City water departments, and the survey firms they hire, must chart the beds of moats, canals and reservoirs. A crewed boat ties up two people and often can't pass the footbridges. They need a small uncrewed survey boat that follows planned lines by satellite position, logs depth and sends pictures ashore.

It works in towns, so it needs navigation lamps, a rotating beacon, and a stop that works on board and from the bank. The water is fresh, shallow and weedy. Two people carry the boat from a van, or a crane lowers it down a quay wall. Crews service it with hand tools.

The buyers' survey antenna has a 5/8-11 UNC thread and a TNC socket, and one camera has a 1/4-20 thread. Their shore sets use 900 MHz for commands and 200 MHz for pictures.

This is a mid-priced professional tool: cost matters, but a lost boat matters more. The maker builds small workboats and instruments. It has machining, welding, sheet-metal, laminating, plastics and printing shops, and buys castings, mouldings, extrusions, forgings and circuit boards.

| Target | Value |
|---|---|
| Volume | 30 a year |
| Length, working / high gear removed | 2.4 / 2.2 m at most |
| Width over everything | 650 mm at most |
| Height above water | 1.8 m at most |
| Draught with payload | 250 mm at most |
| Mass without payload | 45 kg at most |
| Payload | 5 kg of instruments |
| Endurance at 1 to 1.5 m/s | 4 h |
| Depth sensor to position antenna, in plan | 50 mm at most |
| Camera sees water from | 2 m ahead of the bow |
| Radio reach | 1 km |
| Pull on one lifting leg / handle | 400 / 200 N |
| Hand's push at the middle of any steering part in the water, or on what carries aerials and cameras, 0.6 m above deck | 100 N |
| Flooded | Stays afloat |

The designer's answer:

**One hull, one screw**

The boat must float up to 50 kg with its payload, within 650 mm of width and 250 mm of draught. Two slim hulls would be steadier. But within 650 mm, two hulls 200 wide leave a 250 mm gap that gathers weed, and they need twice the shells and either two drives or a screw in the open. I choose one hull, about 550 mm wide at the seam, with a flat keel. It leaves the middle free for batteries and payload.

For steering, a pair of thrusters would save the shaft seal and the rudder. They would hang in weed and stones, though, and losing one loses the course. One screw with a rudder in its wash steers at survey speed, and a ring on the skeg can guard the screw.

At 30 boats a year, hand-laid glass costs too many hours and an injection mould never pays. Hull, deck and canopy are ASA sheet formed over plugs, 3.5 mm thick for hull and deck and 3 mm for the canopy. ASA stands sunlight. Forming wants sloping sides, round edges and one trim line, so hull and deck meet flange to flange. The seam's lowest point is 104 mm above the water. Formed shells vary, so 1 mm of adhesive takes up the difference and ten dowels locate the deck. Two 4 mm ASA bulkheads are bonded to both shells, so a lift doesn't hang on the seam alone.

**Weight low, instruments high**

Survey speed takes an estimated 70 W, so four hours need 280 Wh. Two 12 V, 20 Ah lead batteries in series hold 480 Wh. Lithium would save most of their 12 kg, but that weight is also ballast under a tall mast. They stand in a well in the stringers, with the payload tray on top.

The mast stands at the stern, clear of hatch and canopy, so the cameras look over the whole boat. The lower camera is 513 mm above the water. Its sight line clears the bow lamp, 195 mm above the water and 1.76 m ahead, and meets the water about 1 m beyond the bow.

A single 30 mm tube would be strong enough, but everything would hang off it on brackets and one foot would load the middle of a thin deck. Two 18 x 2.5 mm tubes with feet 200 mm apart take bent shelves between them. A 100 N push forward at the picture aerial gives each leg 50 N x 589 mm = 29 N m at its foot. With a section modulus of 417 mm³ that is 71 MPa. Welding softens 6061 to roughly 110 MPa, and the lowest welds sit higher, where the moment is smaller. Each foot's hardest-worked screw pulls about 680 N, or 1 kN if the push comes from the side. That is too much for ASA, so the screws go into 6 mm aluminium pads under a bent 3 mm doubler, which also carries the load past the hatchway.

The position antenna stands between hatch and canopy, directly above the depth transducer. The compass sits on the foredeck, over a metre from the motor.

**Turning the screw and keeping water out**

A motor straight on the shaft would have to give 0.48 N m at 3,000 rpm. A 2:1 gear pair lets a 36 mm motor do it with 0.25 N m at 6,000 rpm. At the 0.95 N m peak the tooth force is 0.95 / 0.022 = 43 N, or about 14 MPa at the root of an acetal tooth 8 mm wide. A steel pinion drives it, and a printed cup keeps splashes off both.

The 6 mm stainless shaft runs in a bronze bush aft and two 626 ball bearings forward, which also take the 40 N thrust both ways. Between bush and bearings, its first whirling speed works out near 10,000 rpm, well above 3,000. The bearing block centres on the seal housing's spigot, so bearings and seal share one axis. Aligning a long tube through a formed hull is hopeless, so only its aft 20 mm are piloted; epoxy fills a 1 mm gap round the rest. The shaft slopes 15 degrees, which puts the gear head under the aft hatchway.

Skeg, shaft boss and guard ring are one piece of printed nylon. Printing suits shapes like this at 30 a year, as it does the beds, the electronics box and the fore cover. A bought jacket cools the motor with water from the screw's wash.

**A rudder that survives a hand**

The blade is 70 x 110 mm. In a 3 m/s wash, hard over, it sees about 42 N, acting 18 mm behind the stock: 0.75 N m. The servo is rated at 1 N m and stalls at 2.5. Tiller and horn are both 25 mm long, so they form a parallelogram and the rudder gets the full torque even at 45 degrees. The link then carries 141 N at stall; it would buckle near 970 N.

The hand's 100 N decides the stock. At the blade's middle it acts 55 mm below the lower bush: 5.5 N m, or 110 MPa in 8 mm stainless. A 6 mm stock would see 260 MPa and bend.

**Wiring that forgives mistakes**

Controller, radios, sounder and receiver share one sealed box, and every lead plugs into its aft wall. Ten identical plugs would invite a wrong one, so I use four kinds of M12 plug. Leads with the same kind have pins that do no harm if swapped. The contactor's coil runs through the deck switch and a transistor on the controller, so either cuts both motor and servo. The mast's cables run mostly along its legs and end in three plugs on deck, and two clips under the deck keep their leads off the tiller.

**Building and servicing it**

Skeg, beds, stern tube and rudder sleeve are fitted to the open hull first, then drive, steering, frames, foam and electrics. The deck is fitted out on the bench and lowered onto wet adhesive. Hoses, trim and covers follow, and the mast comes last, already wired. Afterwards, once the lifting sling is unclipped and the stern line cast off, six latches free the canopy, ten screws the hatch, and four screws and three plugs the mast. The shaft draws out aft only once the rudder has been dropped, which I accept.

**Against the brief**

- Length: met, 2.18 m with the picture aerial reaching astern; 2.0 m with the mast off.
- Width: met, about 560 mm over the aft handles.
- Height above water: met, 1.58 m.
- Draught: met on paper. It is 195 mm, and 5 kg on about 0.6 m² of waterplane adds 8 mm. A float test must confirm it.
- Mass: met on paper. I budgeted 33 kg, but the pieces add up nearer 37. Weigh the first boat.
- Payload: met, 5 kg strapped in its tray.
- Endurance: met on paper, 280 of 480 Wh. The 70 W must be measured, and so must the charge that cold, aged batteries still give.
- Depth sensor under antenna: met, on one vertical line. The transducer follows the keel, 2 degrees off plumb, so the logger must correct 35 mm for each metre of depth.
- Camera view: met, about 1 m ahead of the bow.
- Radio reach: to be tested.
- Lifting leg and handle: to be proof-tested. The M5 eye's shank sees 28 MPa at 400 N straight up, and more as the leg slants: work out that bending before the test, and fit thicker eyes if it nears yield. A plate spreads the pull under the deck.
- Push on the mast: met in the legs; pads, doubler and deck are to be proof-tested.
- Push on the rudder: met in stock and link at the blade's middle, 110 MPa against a yield of about 205; the bed's bond is to be proof-tested. At the blade's lower edge the same push gives 220 MPa and could bend the stock; one of 10 mm would see 112.
- Flooded: to be tested. There are 21 litres of foam. The batteries alone weigh 7 kg under water (12 kg less their 4.7 litres); the other metal, the mast and the payload come on top. Add up all these weights first; if they near 21 kg, the boat needs more foam.
- Volume: met; no piece that we make needs an injection mould.
- Lamps, beacon and stop: fitted, but what the boat does when the shore link drops must be settled before release.
- Buyers' antenna and camera: met, with a 5/8-11 UNC stud, a TNC plug and a 1/4-20 screw.
- Cost: not costed; the parts list has to be priced.

The weak spots are my own trades. The metacentric height is only about 60 mm with the payload, by estimate; an inclining test must confirm it, or ballast be added. The ring guards the screw from the side, not from weed drawn in ahead; trials must show whether it needs a cutter. The four coax sockets on the box are alike, and need colour rings that aren't in the model yet. Brass fittings and aluminium rivets keep this a freshwater boat.

design.py (build123d, millimetres) builds the pieces and their assembly, and ends with product, the parts list, where each made piece names the folder of its shop programs. Part 1 of 4:

FILE: design.py
"""Autonomous survey boat: one geared screw, one rudder, an echo sounder under a GNSS antenna, and a stern mast.

x runs forward from the stern, y to port, z up from the heel of the skeg.
"""
import math
from functools import cache

from build123d import *


def sin(degrees):
    return math.sin(math.radians(degrees))


def cos(degrees):
    return math.cos(math.radians(degrees))


def tan(degrees):
    return math.tan(math.radians(degrees))


# ---------------------------------------------------------------- Shells
LENGTH, WATERLINE = 2000, 195
HULL_WALL, DECK_WALL, CANOPY_WALL = 3.5, 3.5, 3.0
BOND = 0.1                                                  # glue line of the fitted pieces
SEAM_GAP, SEAM_W = 1, 8                                     # adhesive between the flanges of hull and deck
SEAM_PIN_XS, SEAM_PIN, SEAM_PIN_IN = (120, 520, 920, 1320, 1720), (3, 8), 4.5   # dowels under the trim set the deck on the hull
SHEER_X, SHEER_Z, SHEER_R = 850, 299, 17000                 # the seam of hull and deck: its lowest point and radius
DECK_Z = 359
STATIONS = (0.38, 0.7, 0.88)                                # places along a side at which its half-breadth is given
RUN, ENTRY, QUARTER_R, RUN_LENGTH = 6, 32, 20, 60           # the sides leave the stern and meet the nose at these angles
# Plans: z, stern x, transom half-width, corner facet, half-breadths at the stations, nose x, nose radius
BOTTOM = ((75, -90, 14, 24, (66, 70, 62), 1560, 20), (260, -90, 230, 24, (302, 244, 146), 2040, 40))
TOPSIDES = ((60, 52, 124, 26, (190, 156, 92), 1765, 22), (350, 14, 168, 26, (274, 226, 132), 1932, 26))
EDGE_BAND = ((285, -4, 172, 30, (272, 222, 140), 1984, 62), (DECK_Z, 26, 152, 24, (223, 178, 102), 1921, 22))
GUNWALE = (250, 2, 172, 30, (272, 223, 136), 1955, 44)
KEEL_Z, KEEL_SLOPE, KEEL_R, BILGE_R = 140, 2, 12, 12        # the flat keel falls toward the bow
KEEL = Location((0, 0, KEEL_Z), (0, KEEL_SLOPE, 0))
FLOOR = KEEL * Pos(0, 0, HULL_WALL)
FLANGE_R, DECK_EDGE_R = 5, 12
TRIM_WALL, TRIM_GRIP = 1.5, 6.5

CABIN_TOP, CABIN_LEAN, CABIN_EDGE_R = 476, 24, 22
CABIN_AFT, CABIN_AFT_SLOPE, CABIN_AFT_R = 584, 60, 70
CABIN_FORE, CABIN_FORE_SLOPE, CABIN_FORE_R = 1424, 21, 450
CABIN_SIDE = ((540, 168), (830, 188), (1470, 90))           # the arc of its foot
LEDGE_Z, LEDGE_R, COAMING_H, COAMING_INSET = 389, 11, 20, 12 # coaming
GASKET, SQUEEZED = 3, 2                                     # sponge under screwed covers, free and on its stops
CANOPY_GASKET, CANOPY_GAP = 5, 3.3                          # sponge under the canopy, free and latched
CANOPY_Z, CANOPY_INSET = LEDGE_Z + CANOPY_GAP, 2.5
COCKPIT = ((650, 135), (1000, 135), (1235, 98))             # the opening under the canopy
COCKPIT_R, VENT_HOLE = 30, 70
LUG_D, LUG_PLAY, LUG_Z, LUG_PAD = 16, 1, 396, (36, 44, 3)   # pegs under the canopy stand in notches of the cockpit's ends
LUG_XS = (COCKPIT[0][0] - 3, COCKPIT[-1][0] + 3)

# ---------------------------------------------------------------- Deck fittings
# Places across the beam, and the holes and screws under the fittings
CLEAR = {3: 3.4, 3.5: 3.9, 4: 4.5, 4.2: 4.6, 5: 5.5, 6: 6.6}   # clearance holes by screw
PILOT = {2.9: 2.3, 3.5: 2.8, 4.2: 3.3}                      # pilot holes of tapping screws
CLINCH = {4: (5.4, 7.9, 2), 5: (6.4, 8.7, 2), 6: (8.7, 11, 4)}   # shank, body and height of clinch nuts
UNDER_DECK = DECK_Z - DECK_WALL
DOUBLER_T = 3                                               # backing plates
DOUBLER_XS, DOUBLER_HALF, DOUBLER_FLANGE = (35, 566), 130, 22
MAST_PAD, MAST_PAD_END, MAST_PAD_T = ((144, 72), (172, 96)), 290, 6   # the step of its inboard edge round the hatchway
BOW_DOUBLER, EYE_PLATE, HANDLE_PLATE, COMPASS_STRIP = ((1751, 19), (1871, 19)), (60, 20, 4), (40, 28), (18, 72)
SEAL_WASHER = {4: (4.3, 9, 0.8), 5: (5.3, 10, 1)}           # nylon, under the heads of the cover screws
SPACER_D = {3.5: 6.5, 4: 8, 5: 10}                          # stops in the gaskets, by screw
HATCH_X, HATCH_L, HATCH_W, HATCH_T, HATCH_R, HATCH_LAND = 307, 350, 244, 8, 20, 28
HATCH_Z, HATCH_EDGE_R = DECK_Z + SQUEEZED, 4
HATCH_SCREWS = [(HATCH_X + i * (HATCH_L - HATCH_LAND) / 6, j * (HATCH_W - HATCH_LAND) / 2) for i in (-3, -1, 1, 3) for j in (-1, 0, 1) if j or abs(i) == 3]
FORE_COVER = ((1538, 70), (1706, 52))                       # x and half-width of its ends
FORE_COVER_H, FORE_COVER_R, FORE_LAND, FORE_SCREW_IN, FORE_SCREW_SEAT = 18, 16, 24, 14, 8
FORE_COVER_BREAK, FORE_COVER_SLOPE = 1670, 10               # its top falls toward the bow from here
FORE_MIDDLE = tuple(sum(pair) / 2 for pair in zip(*FORE_COVER))
FORE_SCREWS = [(x + way * FORE_SCREW_IN, hand * (y - FORE_SCREW_IN)) for (x, y), way in zip((*FORE_COVER, FORE_MIDDLE), (1, -1, 0)) for hand in (1, -1)]
VENT_XS, VENT_H, VENT_SCREW_R, VENT_POSTS = (314, 885), 25, 46, 6
COWL_T, COWL_FLAT, COWL_BEND, COWL_SLOPE, COWL_SKIRT, COWL_SCREW_AT, COWL_HOLE = 0.8, 44, 16, 52, 17, 7, 3.2
LATCH_XS, LATCH_Z, LATCH_PIVOT, LATCH_OPEN = (656, 934, 1205), 377, (0, -11, 5.5), 60
LATCH_RIVETS, KEEPER_RIVETS, KEEPER_TOP = ((0, -6.5), (0, 0)), ((-4, 27), (4, 27)), 33
HANDLES, HANDLE_PITCH = ((355, 285, -1), (1496, 292, 3)), 140   # x, z and rake
HANDLE_REACH, HANDLE_GRIP, HANDLE_BAR = 48, 100, 11         # room for a hand between hull and bar
HANDLE_W, HANDLE_LEAN, HANDLE_FOOT = 15, 9, (32, 19, 10)    # the bow leans up against the flare of the hull
SLING_EYES, FENDER_EYE, STERN_EYE = ((683, 203), (1011, 195)), (1750, 304), (118, 298)
LASHING_EYES, HOOK_L, HOOK_W, HOOK_WIRE, HOOK_Z = [(129, -146), (479, -146)], 40, 12, 4, 7.8
REFLECTORS, QUARTER_REFLECTOR_Z, NUMBER_PLATE = ((72, 296), (1704, 305)), 300, (150, 56, 1.5)
OUTLET, COOLING_OUTLET = (424, 343), (92, 250)              # x and z in the edge band; y and z in the transom
DRAIN = (-70, 166)                                          # y and z in the transom
FENDER_D, FENDER_PATH, FENDER_END = 46, ((1822, 115, 312), (1900, 76, 316), (1955, 38, 320), (1977, 0, 321)), (1772, 127, 309)
EYE_AT, EYE_R, EYE_WIRE, EYE_SHANK, LASHING_D = 11, 7.5, 4.4, 16, 3
GNSS_X, POST_D, POST_H, FLANGE_D, FLANGE_H, FLANGE_T, FLANGE_SCREW_R = 525, 28, 111, 64, 17, 5, 24
POST_STUD_L = FLANGE_H - 1                                  # M12
POST_HOLE_Z, POST_HOLE_D = 96, 6                            # for a tommy bar
GNSS_STUD, GNSS_PITCH, GNSS_STUD_L = 15.875, 2.309, 20      # 5/8-11 UNC, the thread of survey antennas
GNSS_GLAND, STOP_SWITCH, DECK_PLUG, MAST_SOCKET = (556, 100), (165, 156), (508, 156), (104, -50)
COAX_SOCKETS = {"Radio modem": (60, -14), "Video transmitter": (60, 14)}   # between the mast's feet
SMA, SMA_PITCH, SMA_HOLE = 6.35, 0.706, 6.5                 # 1/4-36 UNS, the thread of SMA connectors
TNC, TNC_PITCH, TNC_AT = 11.1, 0.907, (-38, 0, 4)           # 7/16-28 UNEF, under the GNSS antenna
MAIN_SWITCH, CHARGE_SOCKET, STUDS, STUD_Z = (1262, 166), (1322, 155), (-5, 5), -30   # on the port side deck
COMPASS, COMPASS_BOX, COMPASS_FEET, COMPASS_SEAT, COMPASS_SEAL = (1478, -80), (108, 70, 78), (92, 54), 80, (1558, -98)
SCREEN_X, SCREEN_L, SCREEN_W, SCREEN_H, SCREEN_SCREWS = 1791, 86, 40, 31, (-28, 28)
BOW_LAMP_X, BOW_LAMP_SCREWS, BOW_LAMP_SEAT = 1859, (-10, 10), 10

# ---------------------------------------------------------------- Mast
MAST_X, MAST_Y, MAST_LEAN, MAST_TOP = 60, 100, 3, 1513
LEG_D, LEG_WALL, LEG_BORE, LEG_SOCKET, LEG_BOLT_Z, LEG_BOLT_HOLE = 18, 2.5, 18.25, 24, 20, 5.2
FOOT, FOOT_R, FOOT_PITCH, FOOT_SEAT, FOOT_COUNTERBORE = (52, 30, 32), 4, 36, 8, 9.5
LEG_Z = DECK_Z + FOOT[2] - LEG_SOCKET
LEG_L = (MAST_TOP - 2 - LEG_Z) / cos(MAST_LEAN)
STERN_LAMP_X, JUNCTION, BEACON_X, BEACON_SCREW_R = 41, (50, 48), 17, 25
UPPER_CAMERA_X, CAMERA_FOOT, YOKE_X, YOKE_W, CAMERA_PIVOT = 98, (30, 13), 101, 40, (15, 33)
V_HUB, V_ANGLE, V_ROD, WHIP_X, WHIP_L = (24, 13), 125, 378, 36, 260
TRIPOD, TRIPOD_PITCH, TRIPOD_SCREW_L = 6.35, 1.27, 22.2     # 1/4-20 UNC camera thread
TIE_ZS, STRAP_ZS = (539, 730, 902, 1099, 1190, 1377), (436, 966, 1348)
BEACON_SCREWS = [(BEACON_X + BEACON_SCREW_R * cos(a), BEACON_SCREW_R * sin(a)) for a in (60, 180, 300)]
LAMP_SCREWS = [(STERN_LAMP_X, y) for y in (-9, 9)]
JUNCTION_SCREWS = [(JUNCTION[0] + x, JUNCTION[1]) for x in (-14, 14)]
YOKE_SCREWS = [(YOKE_X, y) for y in (-8, 8)]
V_SCREWS = [(V_HUB[0], y) for y in (-7, 7)]
SHELF_T = 2
# Shelves: top z, aft and fore x, depth of the gussets there (up if negative), holes
SHELVES = {
    "lamp": (478, 24, 76, 8, 18, [(*p, CLEAR[4]) for p in LAMP_SCREWS + JUNCTION_SCREWS]),
    "beacon": (614, -22, 68, 7, 28, [(BEACON_X, 0, 10)] + [(*p, CLEAR[4]) for p in BEACON_SCREWS]),
    "lower camera": (675, 58, 118, 18, 7, [(*p, CLEAR[4]) for p in YOKE_SCREWS]),
    "upper camera": (798, 54, 114, 30, 7, [(UPPER_CAMERA_X, 0, CLEAR[6])]),
    "antenna": (980, 14, 66, -7, -40, [(*p, CLEAR[4]) for p in V_SCREWS]),
    "head": (MAST_TOP, 24, 72, 14, 14, [(WHIP_X, 0, 12.5)]),
}

# ---------------------------------------------------------------- Frames and buoyancy
# Frames are of the hull's own ASA, so that they are solvent-welded to it, grow as it does and don't rot
BULKHEAD_XS, BULKHEAD_T = (572, 1390), 4
STRINGER_Y, STRINGER_T, STRINGER_TOP = 50, 10, 156
LIMBER_R, LIMBER_YS, LIMBER_XS = 12, (-70, -25, 25, 70), (700, 850, 1170, 1365)     # all bays drain through these to the pump
FLOAT_Z, FLOAT_Y, SIDE_FLOAT_H, AFT_FLOAT_H = 210, 120, 95, 80      # underside and inboard face of the wing floats
SIDE_FLOAT = ((BULKHEAD_XS[0] + BULKHEAD_T + BOND, 206), (860, 210), (1160, 186), (BULKHEAD_XS[1] - BOND, 148))     # outboard corners
AFT_FLOAT = ((90, 162), (BULKHEAD_XS[0] - BOND, 206))
BOW_FLOAT, BOW_FLOAT_TAPER, BOW_FLOAT_Z = (280, 184, 95), 18, 208       # length, mean width, height

# ---------------------------------------------------------------- Drive
# Places along the shaft are measured forward from the middle of the propeller; local y is up, local x to port.
PROP_X, PROP_Z, SHAFT_ANGLE, PROP_D, PROP_PITCH, PROP_HUB = 140, 86, 15, 80, 70, 20     # at this angle the gear head lies under the hatchway
SHAFT = Plane((PROP_X, 0, PROP_Z), (0, 1, 0), (cos(SHAFT_ANGLE), 0, sin(SHAFT_ANGLE))).location
SHAFT_D, SHAFT_AFT, SHAFT_FORE, PROP_THREAD, PROP_PIN, PIN_D = 6, -19, 318, 11, 8.5, 2
BUSH_D, BUSH_L, RUNNING_PLAY, BUSH_PLAY = 10, 12, 0.05, 0.04                  # the bushes are bonded in with retaining compound
GREASE_WAY = (2, 3.8)                                       # groove along the shaft bush: width, floor from the axis
TUBE_D, TUBE_WALL, TUBE_AFT, TUBE_PILOT, POTTING = 12, 1.5, 14, 20, 1         # only the tube's aft end is piloted; epoxy fills the gap round the rest
HOUSING_AT, HOUSING_D, HOUSING_SOCKET, SOLDER_PLAY, GREASE_AT, SEAL = 226, 20, (11.5, 16), 0.04, 20.5, (12, 4)
TUBE_L = HOUSING_AT + HOUSING_SOCKET[1] - TUBE_AFT
SEAL_AT, SEAL_RING, GREASE_FLAT = 25.5, (12.5, 0.5), (9, 10)    # groove of the seal's retaining ring; flat under the grease fitting: from the axis, length
LANTERN_AT, LANTERN_D, WINDOW_D, WINDOW_ANGLE = 32, 15, 6, 145  # the room of the thrust collar, and its windows
HOUSING_FLANGE, SPIGOT_L = (39, 22, 7), 3                   # diameter, width over the flats, thickness
COLLAR_AT, COLLAR_D, NOSE_D, NOSE_L = 259, 14, 9, 1.5
BEARING_D, BEARING_W = 19, 6                                # 626
BLOCK_AT, BLOCK_T, BLOCK_R, BLOCK_SCREW_X = 275, SPIGOT_L + 2 * BEARING_W, 24.5, 14.5
RETAINER, RETAINER_HOLE = (40, 22, 2), 16
MODULE, PINION_TEETH, WHEEL_TEETH, BACKLASH, HUB_D = 1, 22, 44, 0.08, 14
CENTRES = MODULE * (PINION_TEETH + WHEEL_TEETH) / 2
WHEEL_NOSE, WHEEL_HUB, WHEEL_FACE, WHEEL_L, WHEEL_PIN = 2.5, 9, 8, 27, 22.5
PINION_HUB, PINION_FACE = 7, 10
MOTOR_D, MOTOR_L, MOTOR_POCKET, MOTOR_WALL, MOTOR_PILOT, MOTOR_PCD, MOTOR_SHAFT = 36, 70, 37, 4, 13, 25, 5
BLOCK_FACE = BLOCK_AT + BLOCK_T
MOTOR = SHAFT * Pos(0, CENTRES, BLOCK_FACE - MOTOR_WALL)
MOTOR_SCREWS = [(MOTOR_PCD / 2 * cos(a), CENTRES + MOTOR_PCD / 2 * sin(a)) for a in (45, 135, 225, 315)]
JACKET_AT, JACKET_D, JACKET_L, JACKET_TAIL = -44, 43, 40, 27                   # its middle from the motor's face; its tails from the axis
PICKUP, PICKUP_DEPTH, PICKUP_REACH = (98, -32), 44, 14      # its mouth stands in the propeller's wash
SKEG_T, SKEG_SCREW_XS, SKEG_FLANGE, SHAFT_SLOT = 10, (190, 390), (295, 310, 40), (308, 64, 15)
SKEG_PROFILE = ((128, 150), (120, 0), (205, 0), (470, 140))
GUARD_BORE, GUARD_WALL, GUARD_AFT, GUARD_FORE = 86, 3, -12, 22
GEAR_GUARD_WALL, GEAR_GUARD_GAP, GEAR_GUARD_FRONT, GEAR_GUARD_DRAIN = 2, 0.2, 46, 3
BED_T, BED_PLAN, LOG_D, TROUGH_END = 5.5, ((170, 14), (260, 14), (320, 34), (409, 34)), 20, 241
SOUNDER_X, SOUNDER_GASKET, SOUNDER_GAP = GNSS_X, 2, 1.6
PUMP, PUMP_NOZZLE, HOSE, HOSE_BEND, HOSE_TAIL = (1352, 0), (-35, 0, 23), (9, 6), 27, 6.5

# ---------------------------------------------------------------- Steering
RUDDER_X, RUDDER_RANGE, STOCK_D, STOCK_Z, RUDDER_BUSH_D = 85, 45, 8, 48, 12
BLADE, BLADE_LEAD, BLADE_R = (70, 110, 3), 17, 12
SLEEVE_Z, SLEEVE_L, SLEEVE_D, SLEEVE_HEAD, SLEEVE_BORE, O_RING_SEAT = 128, 84, 16, (22, 9), 8.5, (10.4, 2.2)
BLADE_TOP, TILLER_Z = SLEEVE_Z - 0.2, SLEEVE_Z + SLEEVE_L
TILLER_T, TILLER_W, TILLER_TAIL, TILLER_TIP, TILLER_SLIT, CLAMP_Y, ARM = 10, 18, 15, 5, 2.5, -9, 25
STOP_GAP, STOP_W, STOP_AFT = 0.5, 15, 27                    # the tiller's arm and tail meet this stop just past the range
LINK_Z, LINK_L, LINK_W, LINK_T, LINK_EYE = TILLER_Z + TILLER_T, 120, 11, 2, 5
SERVO_X, SERVO_BODY, SERVO_HOLES = RUDDER_X + LINK_L, (40, 20, 37), (48, 10)   # standard servo
SERVO_PLATE, SERVO_PLATE_Z = ((104, 272), 52, 4), TILLER_Z - SLEEVE_HEAD[1]
SERVO_PLATE_SCREWS = [(x, y) for x in (114, 150) for y in (-18, 18)]
SERVO_SCREWS = [(SERVO_X + 10 + i * SERVO_HOLES[0] / 2, j * SERVO_HOLES[1] / 2) for i in (-1, 1) for j in (-1, 1)]
NIPPLE = (260, 14)

# ---------------------------------------------------------------- Electrics
BATTERY_X, BATTERY, BATTERY_POSTS = 1004, (181, 77, 167), (74, 24)      # 12 V 20 Ah block
TRAY_T, TRAY_W, TRAY_H, STRAP_X, STRAP_W, STRAP_T = 3, 176, 22, 42, 25, 1.2
TRAY_SCREWS = [(BATTERY_X + x, y) for x in (-72, 72) for y in (-STRINGER_Y, STRINGER_Y)]
TRAY_Z, TRAY_WELL = 136, BATTERY[0] + 15                    # the tray lies in a well of the stringers, to keep the weight low
BATTERY_Z = TRAY_Z + TRAY_T
PAYLOAD_XS, PAYLOAD_FLOOR, PAYLOAD_RIM, PAYLOAD_STRAP_XS = (908, 1066), 4, (3, 24), (932, 1016)   # a tray on the batteries
PAYLOAD_Z, PAYLOAD_GROOVE = BATTERY_Z + BATTERY[2], STRAP_T + 0.3
PANEL_X, PANEL_L, PANEL_W, PANEL_T = 1172, 124, 202, 2      # all of it lies under the cockpit
PANEL_SCREWS = [(PANEL_X + x, y) for x in (-52, 52) for y in (-STRINGER_Y, STRINGER_Y)]
PANEL_Z = STRINGER_TOP + PANEL_T
# Units on the power panel: x, y, length, width, height, terminals
UNITS = {
    "Converter": (PANEL_X, 85, 84, 28, 28, {"plus": (34, -7), "minus": (22, 7), "out": (-30, 0)}),
    "Converter fuse": (PANEL_X, 61, 40, 16, 18, {"in": (-4, 0), "out": (14, 0), "sense": (-14, 0)}),
    "Fuse": (PANEL_X, 28, 50, 20, 20, {"in": (-17, 0), "charge": (7, 0), "out": (17, 0)}),
    "Motor driver": (PANEL_X, -14, 84, 56, 26, {"plus": (34, -20), "minus": (34, 0), "motor": (-34, 18), "signal": (-34, -18)}),
    "Contactor": (PANEL_X, -64, 36, 32, 40, {"in": (0, 9), "aux": (-11, 9), "out": (11, 9), "coil": (-11, -9)}),
    "Minus bar": (PANEL_X, -91, 50, 16, 14, {"battery": (-18, 0), "converter": (-6, 0), "driver": (6, 0), "charge": (18, 0)}),
}
UNIT_EAR = 6
UNIT_SCREWS = [(x + way * (length / 2 + UNIT_EAR), y) for x, y, length, *_ in UNITS.values() for way in (-1, 1)]
BOX_X, BOX, BOX_WALL, BOX_PORT_WALL, BOX_RIM, PAD_T, LID_T = 690, (190, 180, 68), 3, 4, 8, 3, 4
BOX_Z = STRINGER_TOP + PAD_T
BOX_SCREWS = [(x, y) for x in (BOX_X - 34, BOX_X + BOX[0] + 13) for y in (-STRINGER_Y, STRINGER_Y)]
LID_SCREWS = [(BOX_X + BOX[0] / 2 + i * (BOX[0] / 2 + out), j * (BOX[1] / 2 + out)) for i in (-1, 0, 1) for j in (-1, 0, 1) if i or j for out in [2 if i and j else 3.5]]
# Every lead plugs into the box's aft wall: its sockets by y and z, and the board's headers by y
PORT_PITCH, PORT_ZS, HEADER_PITCH = 25, (BOX_Z + 16, BOX_Z + 42), 16
PORT_ROWS = (("compass", "Radio modem", "Video transmitter", "servo", "Sounder module", "GNSS receiver", "battery"), ("coil", "driver", "mast", "lamp", "stop", "bilge", "supply"))
PORTS = {name: ((k - 3) * PORT_PITCH, z) for row, z in zip(PORT_ROWS, PORT_ZS) for k, name in enumerate(row)}
HEADERS = {name: (k - 4.5) * HEADER_PITCH for k, name in enumerate(("coil", "compass", "driver", "mast", "lamp", "servo", "stop", "bilge", "battery", "supply"))}
LEAD_ENDS = {**dict.fromkeys(HEADERS, 2), "supply": 6}      # past the board's edge; the supply's header is deeper
# The leads by the coding of their M12 connectors (IEC 61076-2-101 and -111)
CODINGS = {"A": ("coil", "lamp", "stop", "bilge"), "A8": ("compass", "mast"), "B": ("driver", "servo"), "T": ("battery", "supply")}
SOCKET_BACK, SOCKET_FRONT = 10, 16                          # behind and before a socket's flange
BOX_PLUG, SMA_PLUG = (8, 36), (5, 26)                       # thread and length
MODULES = {"Radio modem": -54, "Video transmitter": -21, "Sounder module": 21, "GNSS receiver": 54}
MODULE_X, MODULE_SIZE, MODULE_Z = 792, (70, 28, 14), BOX_Z + 9
MODULE_SCREWS = [(MODULE_X + x, y + way * 9) for y in MODULES.values() for x, way in ((-40, 1), (40, -1))]
BOARD_X, BOARD, BOARD_Z = 790, (90, 166, 1.6), BOX_Z + 32
BOARD_HOLES = [(x, y) for x in (-24, 38) for y in (-77, 0, 77)]
# Cable ways in the bulkheads, which let the plugs pass: y, z
AFT_WAYS, FORE_WAYS, WAY_D = {"motor": (102, 300)}, {"compass": (-98, 320), "lamp": (40, 320)}, 22
CABLE_WINDOW = (128, 44)                                    # in the aft bulkhead, behind the box's sockets
# Clips inside the aft doubler's starboard flange keep the mast's three leads off tiller and link
CABLE_CLIP_XS, CABLE_CLIP_BASE, CABLE_CLIP_TIE, BUNDLE_D = (180, 430), (19, 3), (3.6, 1), 11   # base and tie: width, thickness
BUNDLE_OUT = CABLE_CLIP_BASE[1] + CABLE_CLIP_TIE[1] + BUNDLE_D / 2   # from the flange to the bundle's middle
BUNDLE_Y, BUNDLE_Z = BUNDLE_OUT - DOUBLER_HALF - DOUBLER_T, UNDER_DECK - 2 * DOUBLER_T - DOUBLER_FLANGE + CABLE_CLIP_BASE[0] / 2
BUNDLE_LANES = {"mast": (2.2, 0), "Radio modem": (-2.8, 2), "Video transmitter": (-2.8, -2)}   # y and z from its middle


# ================================================================ Features that many pieces share
DOWN = Rot(180, 0, 0)


def level(points, z):
    """Places on a level."""
    return [Pos(x, y, z) for x, y in points]


def spot(place, x=0, y=0, z=0):
    return (place * Pos(x, y, z)).position


def both_sides(points):
    """A symmetric outline from its port half."""
    return [*[(x, -y) for x, y in points], *reversed(points)]


def half_section(outside, inside=()):
    """The half section of a round piece from its (diameter, z) corners, outside and inside, z rising."""
    inside = inside or [(0, outside[0][1]), (0, outside[-1][1])]
    return Face(Wire.make_polygon([(d / 2, 0, z) for d, z in [*outside, *reversed(inside)]]))


def rounded(points, radius, z=0):
    """A level polygon with round corners."""
    with BuildSketch(Plane.XY.offset(z)) as outline:
        Polygon(*points, align=None)
        fillet(outline.vertices(), radius)
    return outline.sketch


def drilled(places, d, depth, core=None, core_depth=None):
    """Blind holes along -z of each place, ending in the drill's point; a tapped one goes on at its core size."""
    steps = [(core, -core_depth), (core, -depth)] if core else []
    tip = (0, -(core_depth or depth) - (core or d) / 2 / tan(59))
    with Locations(*places):
        add(Solid.revolve(half_section([*steps, (d, -depth), (d, 2)], [tip, (0, 2)]), 360, Axis.Z), mode=Mode.SUBTRACT)


def through(places, d, reach=8):
    """Holes through a wall at each place."""
    with Locations(*places):
        Cylinder(d / 2, 2 * reach, mode=Mode.SUBTRACT)


def post(places, d, height, mode=Mode.ADD):
    """Cylinders that stand on each place."""
    with Locations(*places):
        Cylinder(d / 2, height, align=(Align.CENTER, Align.CENTER, Align.MIN), mode=mode)


def block(low, high, mode=Mode.ADD):
    """A box between two corners."""
    with Locations(low):
        Box(*(b - a for a, b in zip(low, high)), align=Align.MIN, mode=mode)


def seat(body, origin, way):
    """The place where a ray meets a body; its z is the outward normal, its x level, its y up the wall."""
    point, normal = body.find_intersection_points(Axis(origin, way))[0]
    return Plane(point, Vector(0, 0, 1).cross(normal), normal).location


def side_seat(body, x, z, hand):
    return seat(body, (x, 400 * hand, z), (0, -hand, 0))


def floor_at(x, y=0):
    """A place on the inside of the flat keel."""
    return Pos(x, y, KEEL_Z + HULL_WALL / cos(KEEL_SLOPE) - x * tan(KEEL_SLOPE)) * Rot(0, KEEL_SLOPE, 0)


def leg_y(z):
    return MAST_Y - (z - LEG_Z) * tan(MAST_LEAN)


def channel(t, half, angle, flange, holes=(), flange_holes=(), corner=2):
    """A sheet bent twice about x at a radius of its thickness. The web lies on z = 0, flat to y = half; the flanges rise by angle (fall, if negative).

    flange: its outline as (x, height past the bend), from aft root to fore root. holes: (x, y, d).
    """
    x0, x1, way = flange[0][0], flange[-1][0], 1 if angle > 0 else -1
    hinge = Axis((0, half, t / 2 + way * 1.5 * t), (way, 0, 0))
    with BuildPart() as sheet:
        with BuildSketch(Plane.YZ.offset(x0)):
            with Locations((half, 0)):
                Rectangle(half, t, align=(Align.MAX, Align.MIN))
        extrude(amount=x1 - x0)
        revolve(sheet.faces().sort_by(Axis.Y)[-1], hinge, abs(angle))
        with BuildSketch(Plane((0, half, 0)), mode=Mode.PRIVATE) as wing:
            Polygon(*reversed(flange), align=None)
            fillet([v for v in wing.vertices() if v.Y > 0], corner)
            for x, y, d in flange_holes:
                with Locations((x, y)):
                    Circle(d / 2, mode=Mode.SUBTRACT)
        add(Solid.extrude(wing.sketch.face(), (0, 0, t)).rotate(hinge, abs(angle)))
        mirror(about=Plane.XZ)
        for x, y, d in holes:
            through([Pos(x, y)], d, 2 * t)
    return sheet.part


def gear_outline(teeth):
    """Involute teeth of 20 degrees, one of them on +x."""
    pitch = MODULE * teeth / 2
    base, root, tip = pitch * cos(20), pitch - 1.25 * MODULE, pitch + MODULE

    def half_angle(r):
        roll = math.acos(min(base / r, 1))
        return math.degrees((math.pi * MODULE / 2 - BACKLASH) / (2 * pitch) + tan(20) - math.radians(20) - math.tan(roll) + roll)

    radii = [max(base, root) + (tip - max(base, root)) * k / 4 for k in range(5)]
    with BuildSketch() as outline:
        with BuildLine():
            for k in range(teeth):
                middle, step = 360 * k / teeth, 360 / teeth
                for hand in (-1, 1):
                    flank = [(r * cos(middle + hand * half_angle(r)), r * sin(middle + hand * half_angle(r))) for r in radii]
                    Spline(flank)
                    if root < base:
                        Line(flank[0], Vector(flank[0]) * (root / base))
                CenterArc((0, 0), tip, middle - half_angle(tip), 2 * half_angle(tip))
                CenterArc((0, 0), root, middle + half_angle(root), step - 2 * half_angle(root))
        make_face()
    return outline.sketch


# ================================================================ The skin
def plan(z, stern, transom, facet, breadths, nose, nose_r, quarter_r=QUARTER_R):
    """A level outline of hull or deck: transom, corner facets, curved sides and round nose."""
    corner = Vector(stern + facet, transom + facet)
    start = corner + Vector(cos(RUN), sin(RUN)) * RUN_LENGTH
    end = Vector(nose - nose_r + nose_r * sin(ENTRY), nose_r * cos(ENTRY))
    side = [start, *[Vector(stern + k * (nose - stern), y) for k, y in zip(STATIONS, breadths)], end]
    with BuildSketch(Plane.XY.offset(z)) as outline:
        with BuildLine():
            Line((stern, -transom), (stern, transom))
            for hand in (1, -1):
                Polyline((stern, hand * transom), (corner.X, hand * corner.Y), (start.X, hand * start.Y))
                Spline([(p.X, hand * p.Y) for p in side], tangents=[(cos(RUN), hand * sin(RUN)), (cos(ENTRY), -hand * sin(ENTRY))])
            ThreePointArc((end.X, -end.Y), (nose, 0), end)
        make_face()
        fillet([v for v in outline.vertices() if v.X < corner.X + 1], quarter_r)
    return outline.sketch.face()


def flared(rows, wall):
    """The two plans of a flared band, each drawn in so that the band moves inward by wall."""
    def lines(z, stern, transom, facet, breadths, nose, nose_r):
        return (-stern, (transom - stern) * sin(45), (transom + facet) * cos(RUN) - (stern + facet) * sin(RUN), nose, (nose - nose_r) * sin(ENTRY) + nose_r)

    rise, outlines = rows[1][0] - rows[0][0], []
    steps = [wall * math.hypot(1, (b - a) / rise) for a, b in zip(lines(*rows[0]), lines(*rows[1]))]
    sides = [plan(*row).edges().filter_by(GeomType.BSPLINE).sort_by(Axis.Y)[-1] for row in rows]
    spots = [[Vector(row[1] + k * (row[5] - row[1]), y, row[0]) for k, y in zip(STATIONS, row[4])] for row in rows]
    for row, side, points in zip(rows, sides, spots):
        aft, quarter, run, nose, entry = (line - step for line, step in zip(lines(*row), steps))
        transom = quarter / sin(45) - aft
        facet = (run - transom * cos(RUN) - aft * sin(RUN)) / (cos(RUN) - sin(RUN))
        breadths = []
        for k, point, low, high in zip(STATIONS, points, *spots):
            normal = side.tangent_at(point).cross(high - low).normalized()
            shift = k * (nose + aft) - aft - point.X
            breadths.append(point.Y - wall / abs(normal.Y) - shift * normal.X / normal.Y)
        outlines.append(plan(row[0], -aft, transom, facet, breadths, nose, (entry - nose * sin(ENTRY)) / (1 - sin(ENTRY)), QUARTER_R - wall))
    return outlines


def sheer_z(x):
    return SHEER_Z + SHEER_R - math.sqrt(SHEER_R**2 - (x - SHEER_X) ** 2)


def sheer_slab(low, high):
    """A wide slab that follows the sheer, between two heights above the seam."""
    stations = (-100, SHEER_X, LENGTH + 100)
    with BuildPart() as slab:
        with BuildSketch(Plane.XZ):
            with BuildLine():
                for lift in (low, high):
                    ThreePointArc([(x, sheer_z(x) + lift) for x in stations])
                for x in stations[::2]:
                    Line((x, sheer_z(x) + low), (x, sheer_z(x) + high))
            make_face()
        extrude(amount=380, both=True)
    return slab.part


def root_edges(part):
    """Where a body rises from its sheer slab."""
    return max((f for f in part.faces() if f.inner_wires()), key=lambda f: f.bounding_box().size.X).inner_wires()[0].edges()


@cache
def hull_body(wall):
    """The hull as a solid, wall inside its outer face."""
    keel = Plane(KEEL * Pos(0, 0, wall))
    with BuildPart() as bottom:
        loft(flared(BOTTOM, wall), ruled=True)
        split(bisect_by=keel)
        pad = min(bottom.faces().filter_by(GeomType.PLANE), key=lambda f: f.center().Z)
        fillet(pad.edges(), KEEL_R - wall)
        extrude(bottom.faces().sort_by(Axis.Z)[-1], amount=100)
    with BuildPart() as hull:
        loft(flared(TOPSIDES, wall), ruled=True)
        add(bottom.part, mode=Mode.INTERSECT)
        fillet([e for e in creases(hull.part) if e.center().Z < SHEER_Z], BILGE_R - wall)
    return hull.part


def creases(part):
    """The edges at which two faces meet at an angle."""
    normals = {}
    for face in part.faces():
        for edge in face.edges():
            normals.setdefault(edge, []).append(face.normal_at(edge @ 0.5))
    return [edge for edge, pair in normals.items() if len(pair) == 2 and pair[0].get_angle(pair[1]) > 5]


@cache
def hull_plug(wall):
    """The hull on its flange, wall inside its outer face."""
    with BuildPart() as plug:
        add(hull_body(wall))
        add(sheer_slab(wall - HULL_WALL, 70 + wall))
        fillet(root_edges(plug.part), FLANGE_R + wall)
    return plug.part


@cache
def cabin(inset):
    """Trunk and canopy as one solid, inset inside their outer face."""
    aft = [(CABIN_AFT + inset / sin(CABIN_AFT_SLOPE) + (z - DECK_Z) / tan(CABIN_AFT_SLOPE), z) for z in (CABIN_TOP - inset, DECK_Z - 30)]
    fore = [(CABIN_FORE - inset / sin(CABIN_FORE_SLOPE) - (z - DECK_Z) / tan(CABIN_FORE_SLOPE), z) for z in (DECK_Z - 30, CABIN_TOP - inset)]
    with BuildPart() as body:
        with BuildSketch(Plane.XZ) as profile:
            Polygon(*aft, *fore, align=None)
            fillet(profile.vertices().group_by(Axis.Y)[-1].sort_by(Axis.X)[0], CABIN_AFT_R - inset)
            fillet(profile.vertices().group_by(Axis.Y)[-1].sort_by(Axis.X)[-1], CABIN_FORE_R - inset)
        extrude(amount=250, both=True)
        for z in (DECK_Z - 40, CABIN_TOP + 10):
            drawn_in = (z - DECK_Z) * tan(CABIN_LEAN) + inset / cos(CABIN_LEAN)
            with BuildSketch(Plane.XY.offset(z)):
                with BuildLine():
                    for hand in (1, -1):
                        ThreePointArc([(x, hand * (y - drawn_in)) for x, y in CABIN_SIDE])
                    for x, y in CABIN_SIDE[::2]:
                        Line((x, drawn_in - y), (x, y - drawn_in))
                make_face()
        loft(ruled=True, mode=Mode.INTERSECT)
        split(bisect_by=Plane.XY.offset(DECK_Z - 12))
        fillet([e for e in creases(body.part) if e.center().Z > DECK_Z], CABIN_EDGE_R - inset)
    return body.part


@cache
def deck_body(wall):
    """Edge band and flat of the deck as a solid, wall inside their outer face."""
    with BuildPart() as body:
        loft(flared(EDGE_BAND, wall), ruled=True)
        if wall:
            split(bisect_by=Plane.XY.offset(DECK_Z - wall), keep=Keep.BOTTOM)
        fillet(body.faces().sort_by(Axis.Z)[-1].edges(), DECK_EDGE_R - wall)
    return body.part


@cache
def deck_plug(wall):
    """The deck with trunk and coaming on its flange, wall inside its outer face."""
    steps = []
    for inset, top in ((0, LEDGE_Z), (COAMING_INSET, LEDGE_Z + COAMING_H)):
        with BuildPart() as step:
            add(cabin(inset + wall))
            split(bisect_by=Plane.XY.offset(top - wall), keep=Keep.BOTTOM)
            fillet(step.faces().sort_by(Axis.Z)[-1].edges(), LEDGE_R - wall)
        steps.append(step.part)
    with BuildPart() as plug:
        add(deck_body(wall))
        add(sheer_slab(-70 - wall, SEAM_GAP + DECK_WALL - wall))
        fillet(root_edges(plug.part), FLANGE_R + wall)
        for step in steps:
            add(step)
        for z in (DECK_Z - wall, LEDGE_Z - wall):
            flat = next(f for f in plug.faces().filter_by(Plane.XY) if abs(f.center().Z - z) < 0.01)
            fillet(flat.inner_wires()[0].edges(), FLANGE_R + wall)
    return plug.part


def gunwale(inset=0):
    """The outline of the flanges of hull and deck."""
    outline = plan(*GUNWALE)
    return Face(outline.outer_wire().offset_2d(-inset)) if inset else outline


def cabin_outline(inset, z):
    """The cabin's level outline at z, laid on z = 0."""
    return Pos(0, 0, -z) * section(cabin(inset), Plane.XY.offset(z), mode=Mode.PRIVATE).face()


def hatch_opening(z=0):
    x, y = HATCH_L / 2 - HATCH_LAND, HATCH_W / 2 - HATCH_LAND
    return rounded(both_sides([(HATCH_X - x, y), (HATCH_X + x, y)]), HATCH_R, z)


def fore_outline(inset=0, z=0):
    (x0, y0), (x1, y1) = FORE_COVER
    return rounded(both_sides([(x0 + inset, y0 - inset), (x1 - inset, y1 - inset)]), max(FORE_COVER_R - inset, 10), z)


def cockpit(z=0):
    """The opening, with a notch at each end for the canopy's lugs."""
    with BuildSketch(Plane.XY.offset(z)) as opening:
        add(rounded(both_sides(COCKPIT), COCKPIT_R))
        with Locations((sum(LUG_XS) / 2, 0)):
            SlotCenterToCenter(LUG_XS[1] - LUG_XS[0], LUG_D + 2 * LUG_PLAY)
    return opening.sketch


def shaft_slot(z=0):
    with BuildSketch(Plane.XY.offset(z)) as slot:
        with Locations((SHAFT_SLOT[0], 0)):
            SlotOverall(*SHAFT_SLOT[1:])
    return slot.sketch


@cache
def handle_bolts():
    """Two places on the hull for each handle."""
    return [side_seat(hull_body(0), x + way * HANDLE_PITCH / 2 * cos(rake + 12 * (x > SHEER_X)), z + way * HANDLE_PITCH / 2 * sin(rake), hand)
            for x, z, rake in HANDLES for hand in (-1, 1) for way in (-1, 1)]


def transom_seat(y, z):
    return seat(hull_body(0), (-100, y, z), (1, 0, 0))


def keel_seat(x, y=0):
    return floor_at(x, y) * Pos(0, 0, -HULL_WALL) * DOWN


@cache
def hull_eyes():
    return [*[side_seat(hull_body(0), *FENDER_EYE, hand) for hand in (-1, 1)], transom_seat(*STERN_EYE)]


@cache
def seam_pins():
    """The dowels' places, on top of the hull's flange."""
    inside = Solid.extrude(gunwale(SEAM_PIN_IN), (0, 0, DECK_Z))
    return [Pos(side_seat(inside, x, sheer_z(x), hand).position) for x in SEAM_PIN_XS for hand in (-1, 1)]


@cache
def latches():
    return [side_seat(cabin(0), x, LATCH_Z, hand) for hand in (-1, 1) for x in LATCH_XS]


@cache
def outlet():
    return side_seat(deck_body(0), *OUTLET, -1)


def vent_screws(x):
    return [(x + VENT_SCREW_R * cos(a), VENT_SCREW_R * sin(a)) for a in (0, 120, 240)]


FOOT_SCREWS = [(MAST_X + x, y) for y in (-MAST_Y, MAST_Y) for x in (-FOOT_PITCH / 2, FOOT_PITCH / 2)]
FLANGE_SCREWS = [(FLANGE_SCREW_R * cos(a), FLANGE_SCREW_R * sin(a)) for a in (0, 120, 240)]
PAD_SCREWS = [(x, y) for x, y in FOOT_SCREWS + HATCH_SCREWS if y and x < MAST_PAD_END]
DOUBLER_NUTS = [p for p in HATCH_SCREWS if p not in PAD_SCREWS] + [(GNSS_X + x, y) for x, y in FLANGE_SCREWS]
DECK_EYES = [(x, hand * y) for hand in (-1, 1) for x, y in SLING_EYES]
COMPASS_SCREWS = [(COMPASS[0] + i * COMPASS_FEET[0] / 2, COMPASS[1] + j * COMPASS_FEET[1] / 2) for i in (-1, 1) for j in (-1, 1)]
BOW_SCREWS = [(BOW_LAMP_X, y) for y in BOW_LAMP_SCREWS]
SCREEN_BOLTS = [(SCREEN_X + x, 0) for x in SCREEN_SCREWS]
# Upright holes through the deck, by diameter
DECK_HOLES = {
    CLEAR[4]: FORE_SCREWS + COMPASS_SCREWS + BOW_SCREWS + SCREEN_BOLTS,
    CLEAR[5]: DOUBLER_NUTS + PAD_SCREWS + DECK_EYES + LASHING_EYES,
    SMA_HOLE: list(COAX_SOCKETS.values()),
    8: [(BOW_LAMP_X, 0)],
    12.5: [GNSS_GLAND, STOP_SWITCH],
    16.5: [MAST_SOCKET],
    20.5: [COMPASS_SEAL, DECK_PLUG, MAIN_SWITCH, CHARGE_SOCKET],
}


def hull_holes():
    """Drilled holes of the hull, by diameter."""
    return {
        SEAM_PIN[0] + 0.05: seam_pins(),
        CLEAR[4.2]: [keel_seat(x) for x in SKEG_SCREW_XS],
        CLEAR[5]: hull_eyes(),
        CLEAR[6]: handle_bolts(),
        10.5: [keel_seat(*PICKUP), transom_seat(*COOLING_OUTLET)],
        SLEEVE_D + 0.25: [Pos(RUDDER_X, 0, KEEL_Z - RUDDER_X * tan(KEEL_SLOPE)) * DOWN, transom_seat(*DRAIN)],
        20.5: [keel_seat(SOUNDER_X)],
    }


def deck_side_holes():
    return {3.1: [latch * Pos(x, y) for latch in latches() for x, y in LATCH_RIVETS], SEAM_PIN[0] + 0.2: [pin * Pos(0, 0, SEAM_GAP + DECK_WALL) for pin in seam_pins()], 10.5: [outlet()]}


def canopy_holes():
    return {3.1: [latch * Pos(x, y, -CANOPY_INSET) for latch in latches() for x, y in KEEPER_RIVETS], CLEAR[3.5]: level(vent_screws(VENT_XS[1]), CABIN_TOP - CANOPY_INSET)}


def make_hull():
    with BuildPart() as hull:
        extrude(Pos(0, 0, -GUNWALE[0]) * gunwale(), amount=DECK_Z, dir=(0, 0, 1))
        add(hull_plug(0), mode=Mode.INTERSECT)
        add(hull_plug(HULL_WALL), mode=Mode.SUBTRACT)
        extrude(shaft_slot(), amount=WATERLINE, mode=Mode.SUBTRACT)
        for d, places in hull_holes().items():
            through(places, d)
    return hull.part


def make_deck():
    with BuildPart() as deck:
        extrude(gunwale(), amount=CABIN_TOP, dir=(0, 0, 1))
        add(deck_plug(0), mode=Mode.INTERSECT)
        add(deck_plug(DECK_WALL), mode=Mode.SUBTRACT)
        for opening in (hatch_opening(DECK_Z), fore_outline(FORE_LAND, DECK_Z), cockpit(LEDGE_Z + COAMING_H)):
            extrude(opening, amount=DECK_WALL + 1, both=True, mode=Mode.SUBTRACT)
        for d, points in DECK_HOLES.items():
            through(level(points, DECK_Z), d)
        for d, places in deck_side_holes().items():
            through(places, d, 5)
    return deck.part


def make_canopy():
    with BuildPart() as canopy:
        add(cabin(CANOPY_INSET))
        add(cabin(CANOPY_INSET + CANOPY_WALL), mode=Mode.SUBTRACT)
        split(bisect_by=Plane.XY.offset(CANOPY_Z))
        through([Pos(VENT_XS[1], 0, CABIN_TOP)], VENT_HOLE)
        for d, places in canopy_holes().items():
            through(places, d, 5)
    return canopy.part


def canopy_lug(x):
    """A peg whose pad is shaped to the canopy's inside"""
    length, width, t = LUG_PAD
    inside = CANOPY_INSET + CANOPY_WALL + BOND
    with BuildPart() as lug:
        block((x - length / 2, -width / 2, LUG_Z), (x + length / 2, width / 2, CABIN_TOP))
        add(cabin(inside + t), mode=Mode.SUBTRACT)
        with Locations((x, 0, LUG_Z)):
            add(turned([(LUG_D - 8, 0), (LUG_D, 7), (LUG_D, CABIN_TOP - LUG_Z)]))
        add(cabin(inside), mode=Mode.INTERSECT)
    return lug.part


def make_aft_lug():
    return canopy_lug(LUG_XS[0])

def make_fore_lug():
    return canopy_lug(LUG_XS[1])


def make_canopy_gasket():
    with BuildPart() as gasket:
        extrude(cabin_outline(CANOPY_INSET, CANOPY_Z + 0.5), amount=CANOPY_GASKET, dir=(0, 0, 1))
        extrude(cabin_outline(COAMING_INSET, LEDGE_Z), amount=CANOPY_GASKET, dir=(0, 0, 1), mode=Mode.SUBTRACT)
    return gasket.part


def make_seam_adhesive():
    """The cured bead between the flanges; glass beads in it keep the gap"""
    with BuildPart() as bead:
        extrude(gunwale(), amount=DECK_Z, dir=(0, 0, 1))
        extrude(gunwale(SEAM_W), amount=DECK_Z, dir=(0, 0, 1), mode=Mode.SUBTRACT)
        add(sheer_slab(0, SEAM_GAP), mode=Mode.INTERSECT)
        through(seam_pins(), SEAM_PIN[0])
    return bead.part


def make_edge_trim():
    """A rubber U profile over both flanges."""
    with BuildPart() as flanges:
        extrude(gunwale(), amount=DECK_Z, dir=(0, 0, 1))
        add(sheer_slab(-HULL_WALL, SEAM_GAP + DECK_WALL), mode=Mode.INTERSECT)
    with BuildPart() as trim:
        extrude(gunwale(-TRIM_WALL), amount=DECK_Z, dir=(0, 0, 1))
        extrude(gunwale(TRIM_GRIP), amount=DECK_Z, dir=(0, 0, 1), mode=Mode.SUBTRACT)
        add(sheer_slab(-HULL_WALL - TRIM_WALL, SEAM_GAP + DECK_WALL + TRIM_WALL), mode=Mode.INTERSECT)
        add(flanges.part, mode=Mode.SUBTRACT)
    return trim.part


# ================================================================ Covers and deck fittings
def hatch_outline(z=0):
    return rounded(both_sides([(HATCH_X - HATCH_L / 2, HATCH_W / 2), (HATCH_X + HATCH_L / 2, HATCH_W / 2)]), HATCH_R, z)


def make_aft_hatch():
    with BuildPart() as hatch:
        extrude(hatch_outline(), amount=HATCH_T)
        fillet(hatch.faces().sort_by(Axis.Z)[-1].edges(), HATCH_EDGE_R)
        through([Pos(VENT_XS[0], 0)], VENT_HOLE, HATCH_T)
        through(level(HATCH_SCREWS, 0), CLEAR[5], HATCH_T)
        through(level(vent_screws(VENT_XS[0]), 0), CLEAR[3.5], HATCH_T)
    return hatch.part


def make_hatch_gasket():
    with BuildPart() as gasket:
        extrude(hatch_outline(), amount=GASKET)
        extrude(hatch_opening(), amount=GASKET, mode=Mode.SUBTRACT)
        through(level(HATCH_SCREWS, 0), SPACER_D[5])
    return gasket.part


DOUBLER = dict(t=DOUBLER_T, half=DOUBLER_HALF, angle=-90, flange=[(DOUBLER_XS[0], 0), *[(x, DOUBLER_FLANGE) for x in DOUBLER_XS], (DOUBLER_XS[1], 0)], corner=8,
               holes=[(*p, CLINCH[5][0]) for p in DOUBLER_NUTS] + [(*p, CLEAR[5]) for p in PAD_SCREWS] + [(*MAST_SOCKET, 16.5)]
               + [(*p, SMA_HOLE) for p in COAX_SOCKETS.values()])


def doubler_openings():
    """The hatchway, and a notch round the nut of the GNSS gland."""
    with BuildSketch() as notch:
        with Locations((DOUBLER_XS[1], GNSS_GLAND[1])):
            RectangleRounded(52, 30, 8)
    return [hatch_opening(), notch.sketch]


def make_aft_doubler():
    """A channel that backs the deck under mast, hatch and GNSS post; its flanges carry the mast's bending past the hatchway"""
    with BuildPart() as plate:
        add(channel(**DOUBLER))
        for opening in doubler_openings():
            extrude(opening, amount=DOUBLER_T, mode=Mode.SUBTRACT)
    return plate.part


MAST_PAD_HOLES = [(x, y) for x, y in PAD_SCREWS if y > 0]


def make_mast_pad():
    """Takes the screws of the port mast foot and spreads their pull along the doubler; turned over, it fits to starboard"""
    (_, wide), (_, narrow) = MAST_PAD
    aft, outboard = DOUBLER_XS[0], DOUBLER_HALF - 1
    with BuildPart() as pad:
        extrude(rounded([(aft, wide), *MAST_PAD, (MAST_PAD_END, narrow), (MAST_PAD_END, outboard), (aft, outboard)], 6), amount=MAST_PAD_T)
        through(level(MAST_PAD_HOLES, 0), 5)
    return pad.part


def make_fore_cover():
    nose = Plane(Pos(FORE_COVER_BREAK, 0, FORE_COVER_H) * Rot(0, FORE_COVER_SLOPE, 0))
    with BuildPart() as cover:
        extrude(fore_outline(), amount=FORE_COVER_H)
        split(bisect_by=nose, keep=Keep.BOTTOM)
        fillet(cover.faces().sort_by(Axis.Z)[-1].edges().sort_by(Axis.X)[-1], 60)
        fillet([e for e in creases(cover.part) if e.center().Z > 1], 8)
        with BuildPart(mode=Mode.SUBTRACT):
            extrude(fore_outline(FORE_LAND - 2), amount=FORE_COVER_H - 3)
            split(bisect_by=nose.offset(-3), keep=Keep.BOTTOM)
        post(level(FORE_SCREWS, -SQUEEZED), SPACER_D[4], SQUEEZED)
        through(level(FORE_SCREWS, 0), CLEAR[4], FORE_COVER_H)
        post(level(FORE_SCREWS, FORE_SCREW_SEAT), SEAL_WASHER[4][1] + 0.6, FORE_COVER_H, Mode.SUBTRACT)
    return cover.part


def make_fore_gasket():
    with BuildPart() as gasket:
        extrude(fore_outline(), amount=GASKET)
        extrude(fore_outline(FORE_LAND), amount=GASKET, mode=Mode.SUBTRACT)
        through(level(FORE_SCREWS, 0), SPACER_D[4] + 0.4)
    return gasket.part


def make_fore_doubler():
    with BuildPart() as plate:
        extrude(fore_outline(2), amount=DOUBLER_T)
        extrude(fore_outline(FORE_LAND), amount=DOUBLER_T, mode=Mode.SUBTRACT)
        through(level(FORE_SCREWS, 0), CLINCH[4][0])
    return plate.part


def make_bow_doubler():
    """Carries the nuts of bow lamp and screen, so that both unscrew from above"""
    with BuildPart() as plate:
        extrude(rounded(both_sides(BOW_DOUBLER), 8), amount=DOUBLER_T)
        through(level(SCREEN_BOLTS + BOW_SCREWS, 0), CLINCH[4][0])
        through([Pos(BOW_LAMP_X, 0)], 8)
    return plate.part


def backing_plate(length, width, t, d, holes=((0, 0),)):
    with BuildPart() as plate:
        with BuildSketch():
            RectangleRounded(length, width, 6)
            with Locations(*holes):
                Circle(d / 2, mode=Mode.SUBTRACT)
        extrude(amount=t)
    return plate.part


def make_eye_plate():
    """Spreads the pull of a sling eye under the deck"""
    return backing_plate(*EYE_PLATE, CLEAR[5])


def make_handle_plate():
    """Backs the hull at a handle's bolt and carries its nut, so that the handle unscrews from outside"""
    return backing_plate(*HANDLE_PLATE, DOUBLER_T, CLINCH[6][0])


def make_compass_strip():
    """Carries two nuts of the compass, so that it unscrews from above"""
    return backing_plate(*COMPASS_STRIP, DOUBLER_T, CLINCH[4][0], [(0, way * COMPASS_FEET[1] / 2) for way in (-1, 1)])


def cowl_point(along, out=0):
    """(r, z) on the cowl's skirt, along from its bend and out from its inside; the cowl opens toward +z."""
    r = COWL_BEND + out
    return COWL_FLAT + r * sin(COWL_SLOPE) + along * cos(COWL_SLOPE), COWL_BEND - r * cos(COWL_SLOPE) + along * sin(COWL_SLOPE)


def cowl_body(out):
    """The cowl as a solid, out from its inside."""
    rim = cowl_point(COWL_SKIRT, out)
    with BuildPart() as body:
        with BuildSketch(Plane.XZ):
            with BuildLine():
                Polyline(cowl_point(0, out), rim, cowl_point(COWL_SKIRT, -1), (0, cowl_point(COWL_SKIRT, -1)[1]), (0, -out), (COWL_FLAT, -out))
                TangentArc((COWL_FLAT, -out), cowl_point(0, out), tangent=(1, 0))
            make_face()
        revolve(axis=Axis.Z)
    return body.part


COWL = Pos(0, 0, VENT_H - COWL_T) * DOWN                    # the cowl on its base
COWL_SCREWS = [Rot(0, 0, 30 + 360 / VENT_POSTS * k) * Pos(cowl_point(COWL_SCREW_AT, COWL_T)[0], 0, cowl_point(COWL_SCREW_AT, COWL_T)[1]) * Rot(0, 180 - COWL_SLOPE, 0)
               for k in range(VENT_POSTS)]


def make_vent_cowl():
    with BuildPart() as cowl:
        add(cowl_body(COWL_T))
        add(cowl_body(0), mode=Mode.SUBTRACT)
        through(COWL_SCREWS, COWL_HOLE, 3)
    return cowl.part


def make_vent_base():
    """Air passes under the cowl's rim and over a collar that keeps spray out"""
    with BuildPart() as base:
        with PolarLocations(57, VENT_POSTS, 30):
            Box(16, 8, VENT_H, align=(Align.CENTER, Align.CENTER, Align.MIN))
        add(COWL * cowl_body(0), mode=Mode.INTERSECT)
        with PolarLocations(57, VENT_POSTS, 30):
            Box(16, 8, 5, align=(Align.CENTER, Align.CENTER, Align.MIN))
        spigot = VENT_HOLE - 0.5
        revolve(half_section([(spigot - 1, -3), (spigot, -2.5), (spigot, 0), (130, 0), (130, 2.5), (spigot, 2.5), (spigot, 17)], [(64, -3), (64, 17)]), Axis.Z)
        post(level(vent_screws(0), 0), 9, 18)
        drilled([p * DOWN for p in level(vent_screws(0), 0)], PILOT[3.5], 15)
        drilled([COWL * p for p in COWL_SCREWS], PILOT[2.9], 10.5)
    return base.part


POST_PROFILE = [(9.5, -POST_STUD_L), (12, 1.25 - POST_STUD_L), (12, -3), (9.4, -3), (9.4, 0), (POST_D - 1, 0), (POST_D, 0.5), (POST_D, POST_H - 0.5), (POST_D - 1, POST_H),
                (12.6, POST_H), (12.6, POST_H + 4), (GNSS_STUD, POST_H + 4), (GNSS_STUD, POST_H + GNSS_STUD_L - 1.5), (GNSS_STUD - 3, POST_H + GNSS_STUD_L)]
FLANGE_PROFILE = [(FLANGE_D, 0), (FLANGE_D, FLANGE_T - 0.5), (FLANGE_D - 1, FLANGE_T), (POST_D + 2, FLANGE_T), (POST_D + 2, FLANGE_H - 1), (POST_D, FLANGE_H)]
POST_HOLE = Pos(0, -POST_D / 2, POST_HOLE_Z) * Rot(90, 0, 0)


def make_gnss_post():
    with BuildPart() as rod:
        revolve(half_section(POST_PROFILE), Axis.Z)
        through([POST_HOLE], POST_HOLE_D, POST_D + 1)
    return rod.part


def make_gnss_flange():
    with BuildPart() as flange:
        revolve(half_section(FLANGE_PROFILE, [(12, 0), (12, FLANGE_H)]), Axis.Z)
        through(level(FLANGE_SCREWS, 0), CLEAR[5])
    return flange.part


SCREEN = dict(t=1.5, half=SCREEN_W / 2 - 3, angle=90, flange=[(-SCREEN_L / 2, 0), (-SCREEN_L / 2, SCREEN_H - 3), (SCREEN_L / 2, SCREEN_H - 3), (SCREEN_L / 2, 0)],
              holes=[(x, 0, CLEAR[4]) for x in SCREEN_SCREWS])


def make_lamp_screen():
    return channel(**SCREEN)


def make_number_plate():
    with BuildPart() as plate:
        with BuildSketch():
            RectangleRounded(*NUMBER_PLATE[:2], 4)
        extrude(amount=NUMBER_PLATE[2])
    return plate.part


# ================================================================ Mast
LEG = Pos(0, 0, FOOT[2] - LEG_SOCKET) * Rot(MAST_LEAN, 0, 0)   # the port leg in its foot
LEG_BOLT = Pos(0, 0, LEG_BOLT_Z) * Rot(-90, 0, 0)


def make_mast_foot():
    with BuildPart() as foot:
        with BuildSketch():
            RectangleRounded(*FOOT[:2], FOOT_R)
        extrude(amount=FOOT[2])
        chamfer(foot.faces().sort_by(Axis.Z)[-1].edges(), 0.5)
        drilled([LEG * Pos(0, 0, LEG_SOCKET)], LEG_BORE, LEG_SOCKET)
        with Locations([(x, 0, FOOT[2]) for x in (-FOOT_PITCH / 2, FOOT_PITCH / 2)]):
            CounterBoreHole(CLEAR[5] / 2, FOOT_COUNTERBORE / 2, FOOT[2] - FOOT_SEAT)
        through([LEG_BOLT], CLEAR[5], FOOT[1])
    return foot.part


def make_mast_leg():
    with BuildPart() as leg:
        with BuildSketch():
            Circle(LEG_D / 2)
            Circle(LEG_D / 2 - LEG_WALL, mode=Mode.SUBTRACT)
        extrude(amount=LEG_L + 1)
        split(bisect_by=Plane(Pos(0, 0, LEG_L) * Rot(-MAST_LEAN, 0, 0)), keep=Keep.BOTTOM)
        through([LEG.inverse() * LEG_BOLT], LEG_BOLT_HOLE, LEG_D)
    return leg.part


def shelf(name):
    """The sizes of a mast shelf, whose gussets lie against the legs; the head's cover them."""
    top, x0, x1, aft, fore, holes = SHELVES[name]
    if name == "head":
        half, angle = leg_y(top) + LEG_D / 2 + 0.5, MAST_LEAN - 90
    elif aft > 0:
        half, angle = leg_y(top - 2 * SHELF_T) - (2 * SHELF_T + LEG_D / 2) / cos(MAST_LEAN), MAST_LEAN - 90
    else:
        half, angle = leg_y(top + SHELF_T) - (2 * SHELF_T + LEG_D / 2) / cos(MAST_LEAN), MAST_LEAN + 90
    return dict(t=SHELF_T, half=half, angle=angle, flange=[(x0, 0), (x0, abs(aft)), (x1, abs(fore)), (x1, 0)], holes=holes)


def make_lamp_shelf():
    return channel(**shelf("lamp"))


def make_beacon_shelf():
    return channel(**shelf("beacon"))


def make_lower_camera_shelf():
    return channel(**shelf("lower camera"))


def make_upper_camera_shelf():
    return channel(**shelf("upper camera"))


def make_antenna_shelf():
    return channel(**shelf("antenna"))


def make_mast_head():
    return channel(**shelf("head"))


YOKE = dict(t=1.5, half=YOKE_W / 2 - 1.5, angle=90, flange=[(-12, 0), (-12, 6), (CAMERA_PIVOT[0] - 5, CAMERA_PIVOT[1] + 5), (CAMERA_PIVOT[0] + 10, CAMERA_PIVOT[1] + 5), (12, 6), (12, 0)],
            holes=[(0, y, CLEAR[4]) for _, y in YOKE_SCREWS], flange_holes=[(CAMERA_PIVOT[0], CAMERA_PIVOT[1] - 3, CLEAR[4])], corner=4)


def make_camera_yoke():
    return channel(**YOKE)


CAMERA_FOOT_PROFILE = [(CAMERA_FOOT[0], 0), (CAMERA_FOOT[0], 6), (20, 9), (20, CAMERA_FOOT[1] - 0.5), (19, CAMERA_FOOT[1])]


def make_camera_foot():
    with BuildPart() as foot:
        revolve(half_section(CAMERA_FOOT_PROFILE, [(CLEAR[6], 0), (CLEAR[6], CAMERA_FOOT[1])]), Axis.Z)
    return foot.part
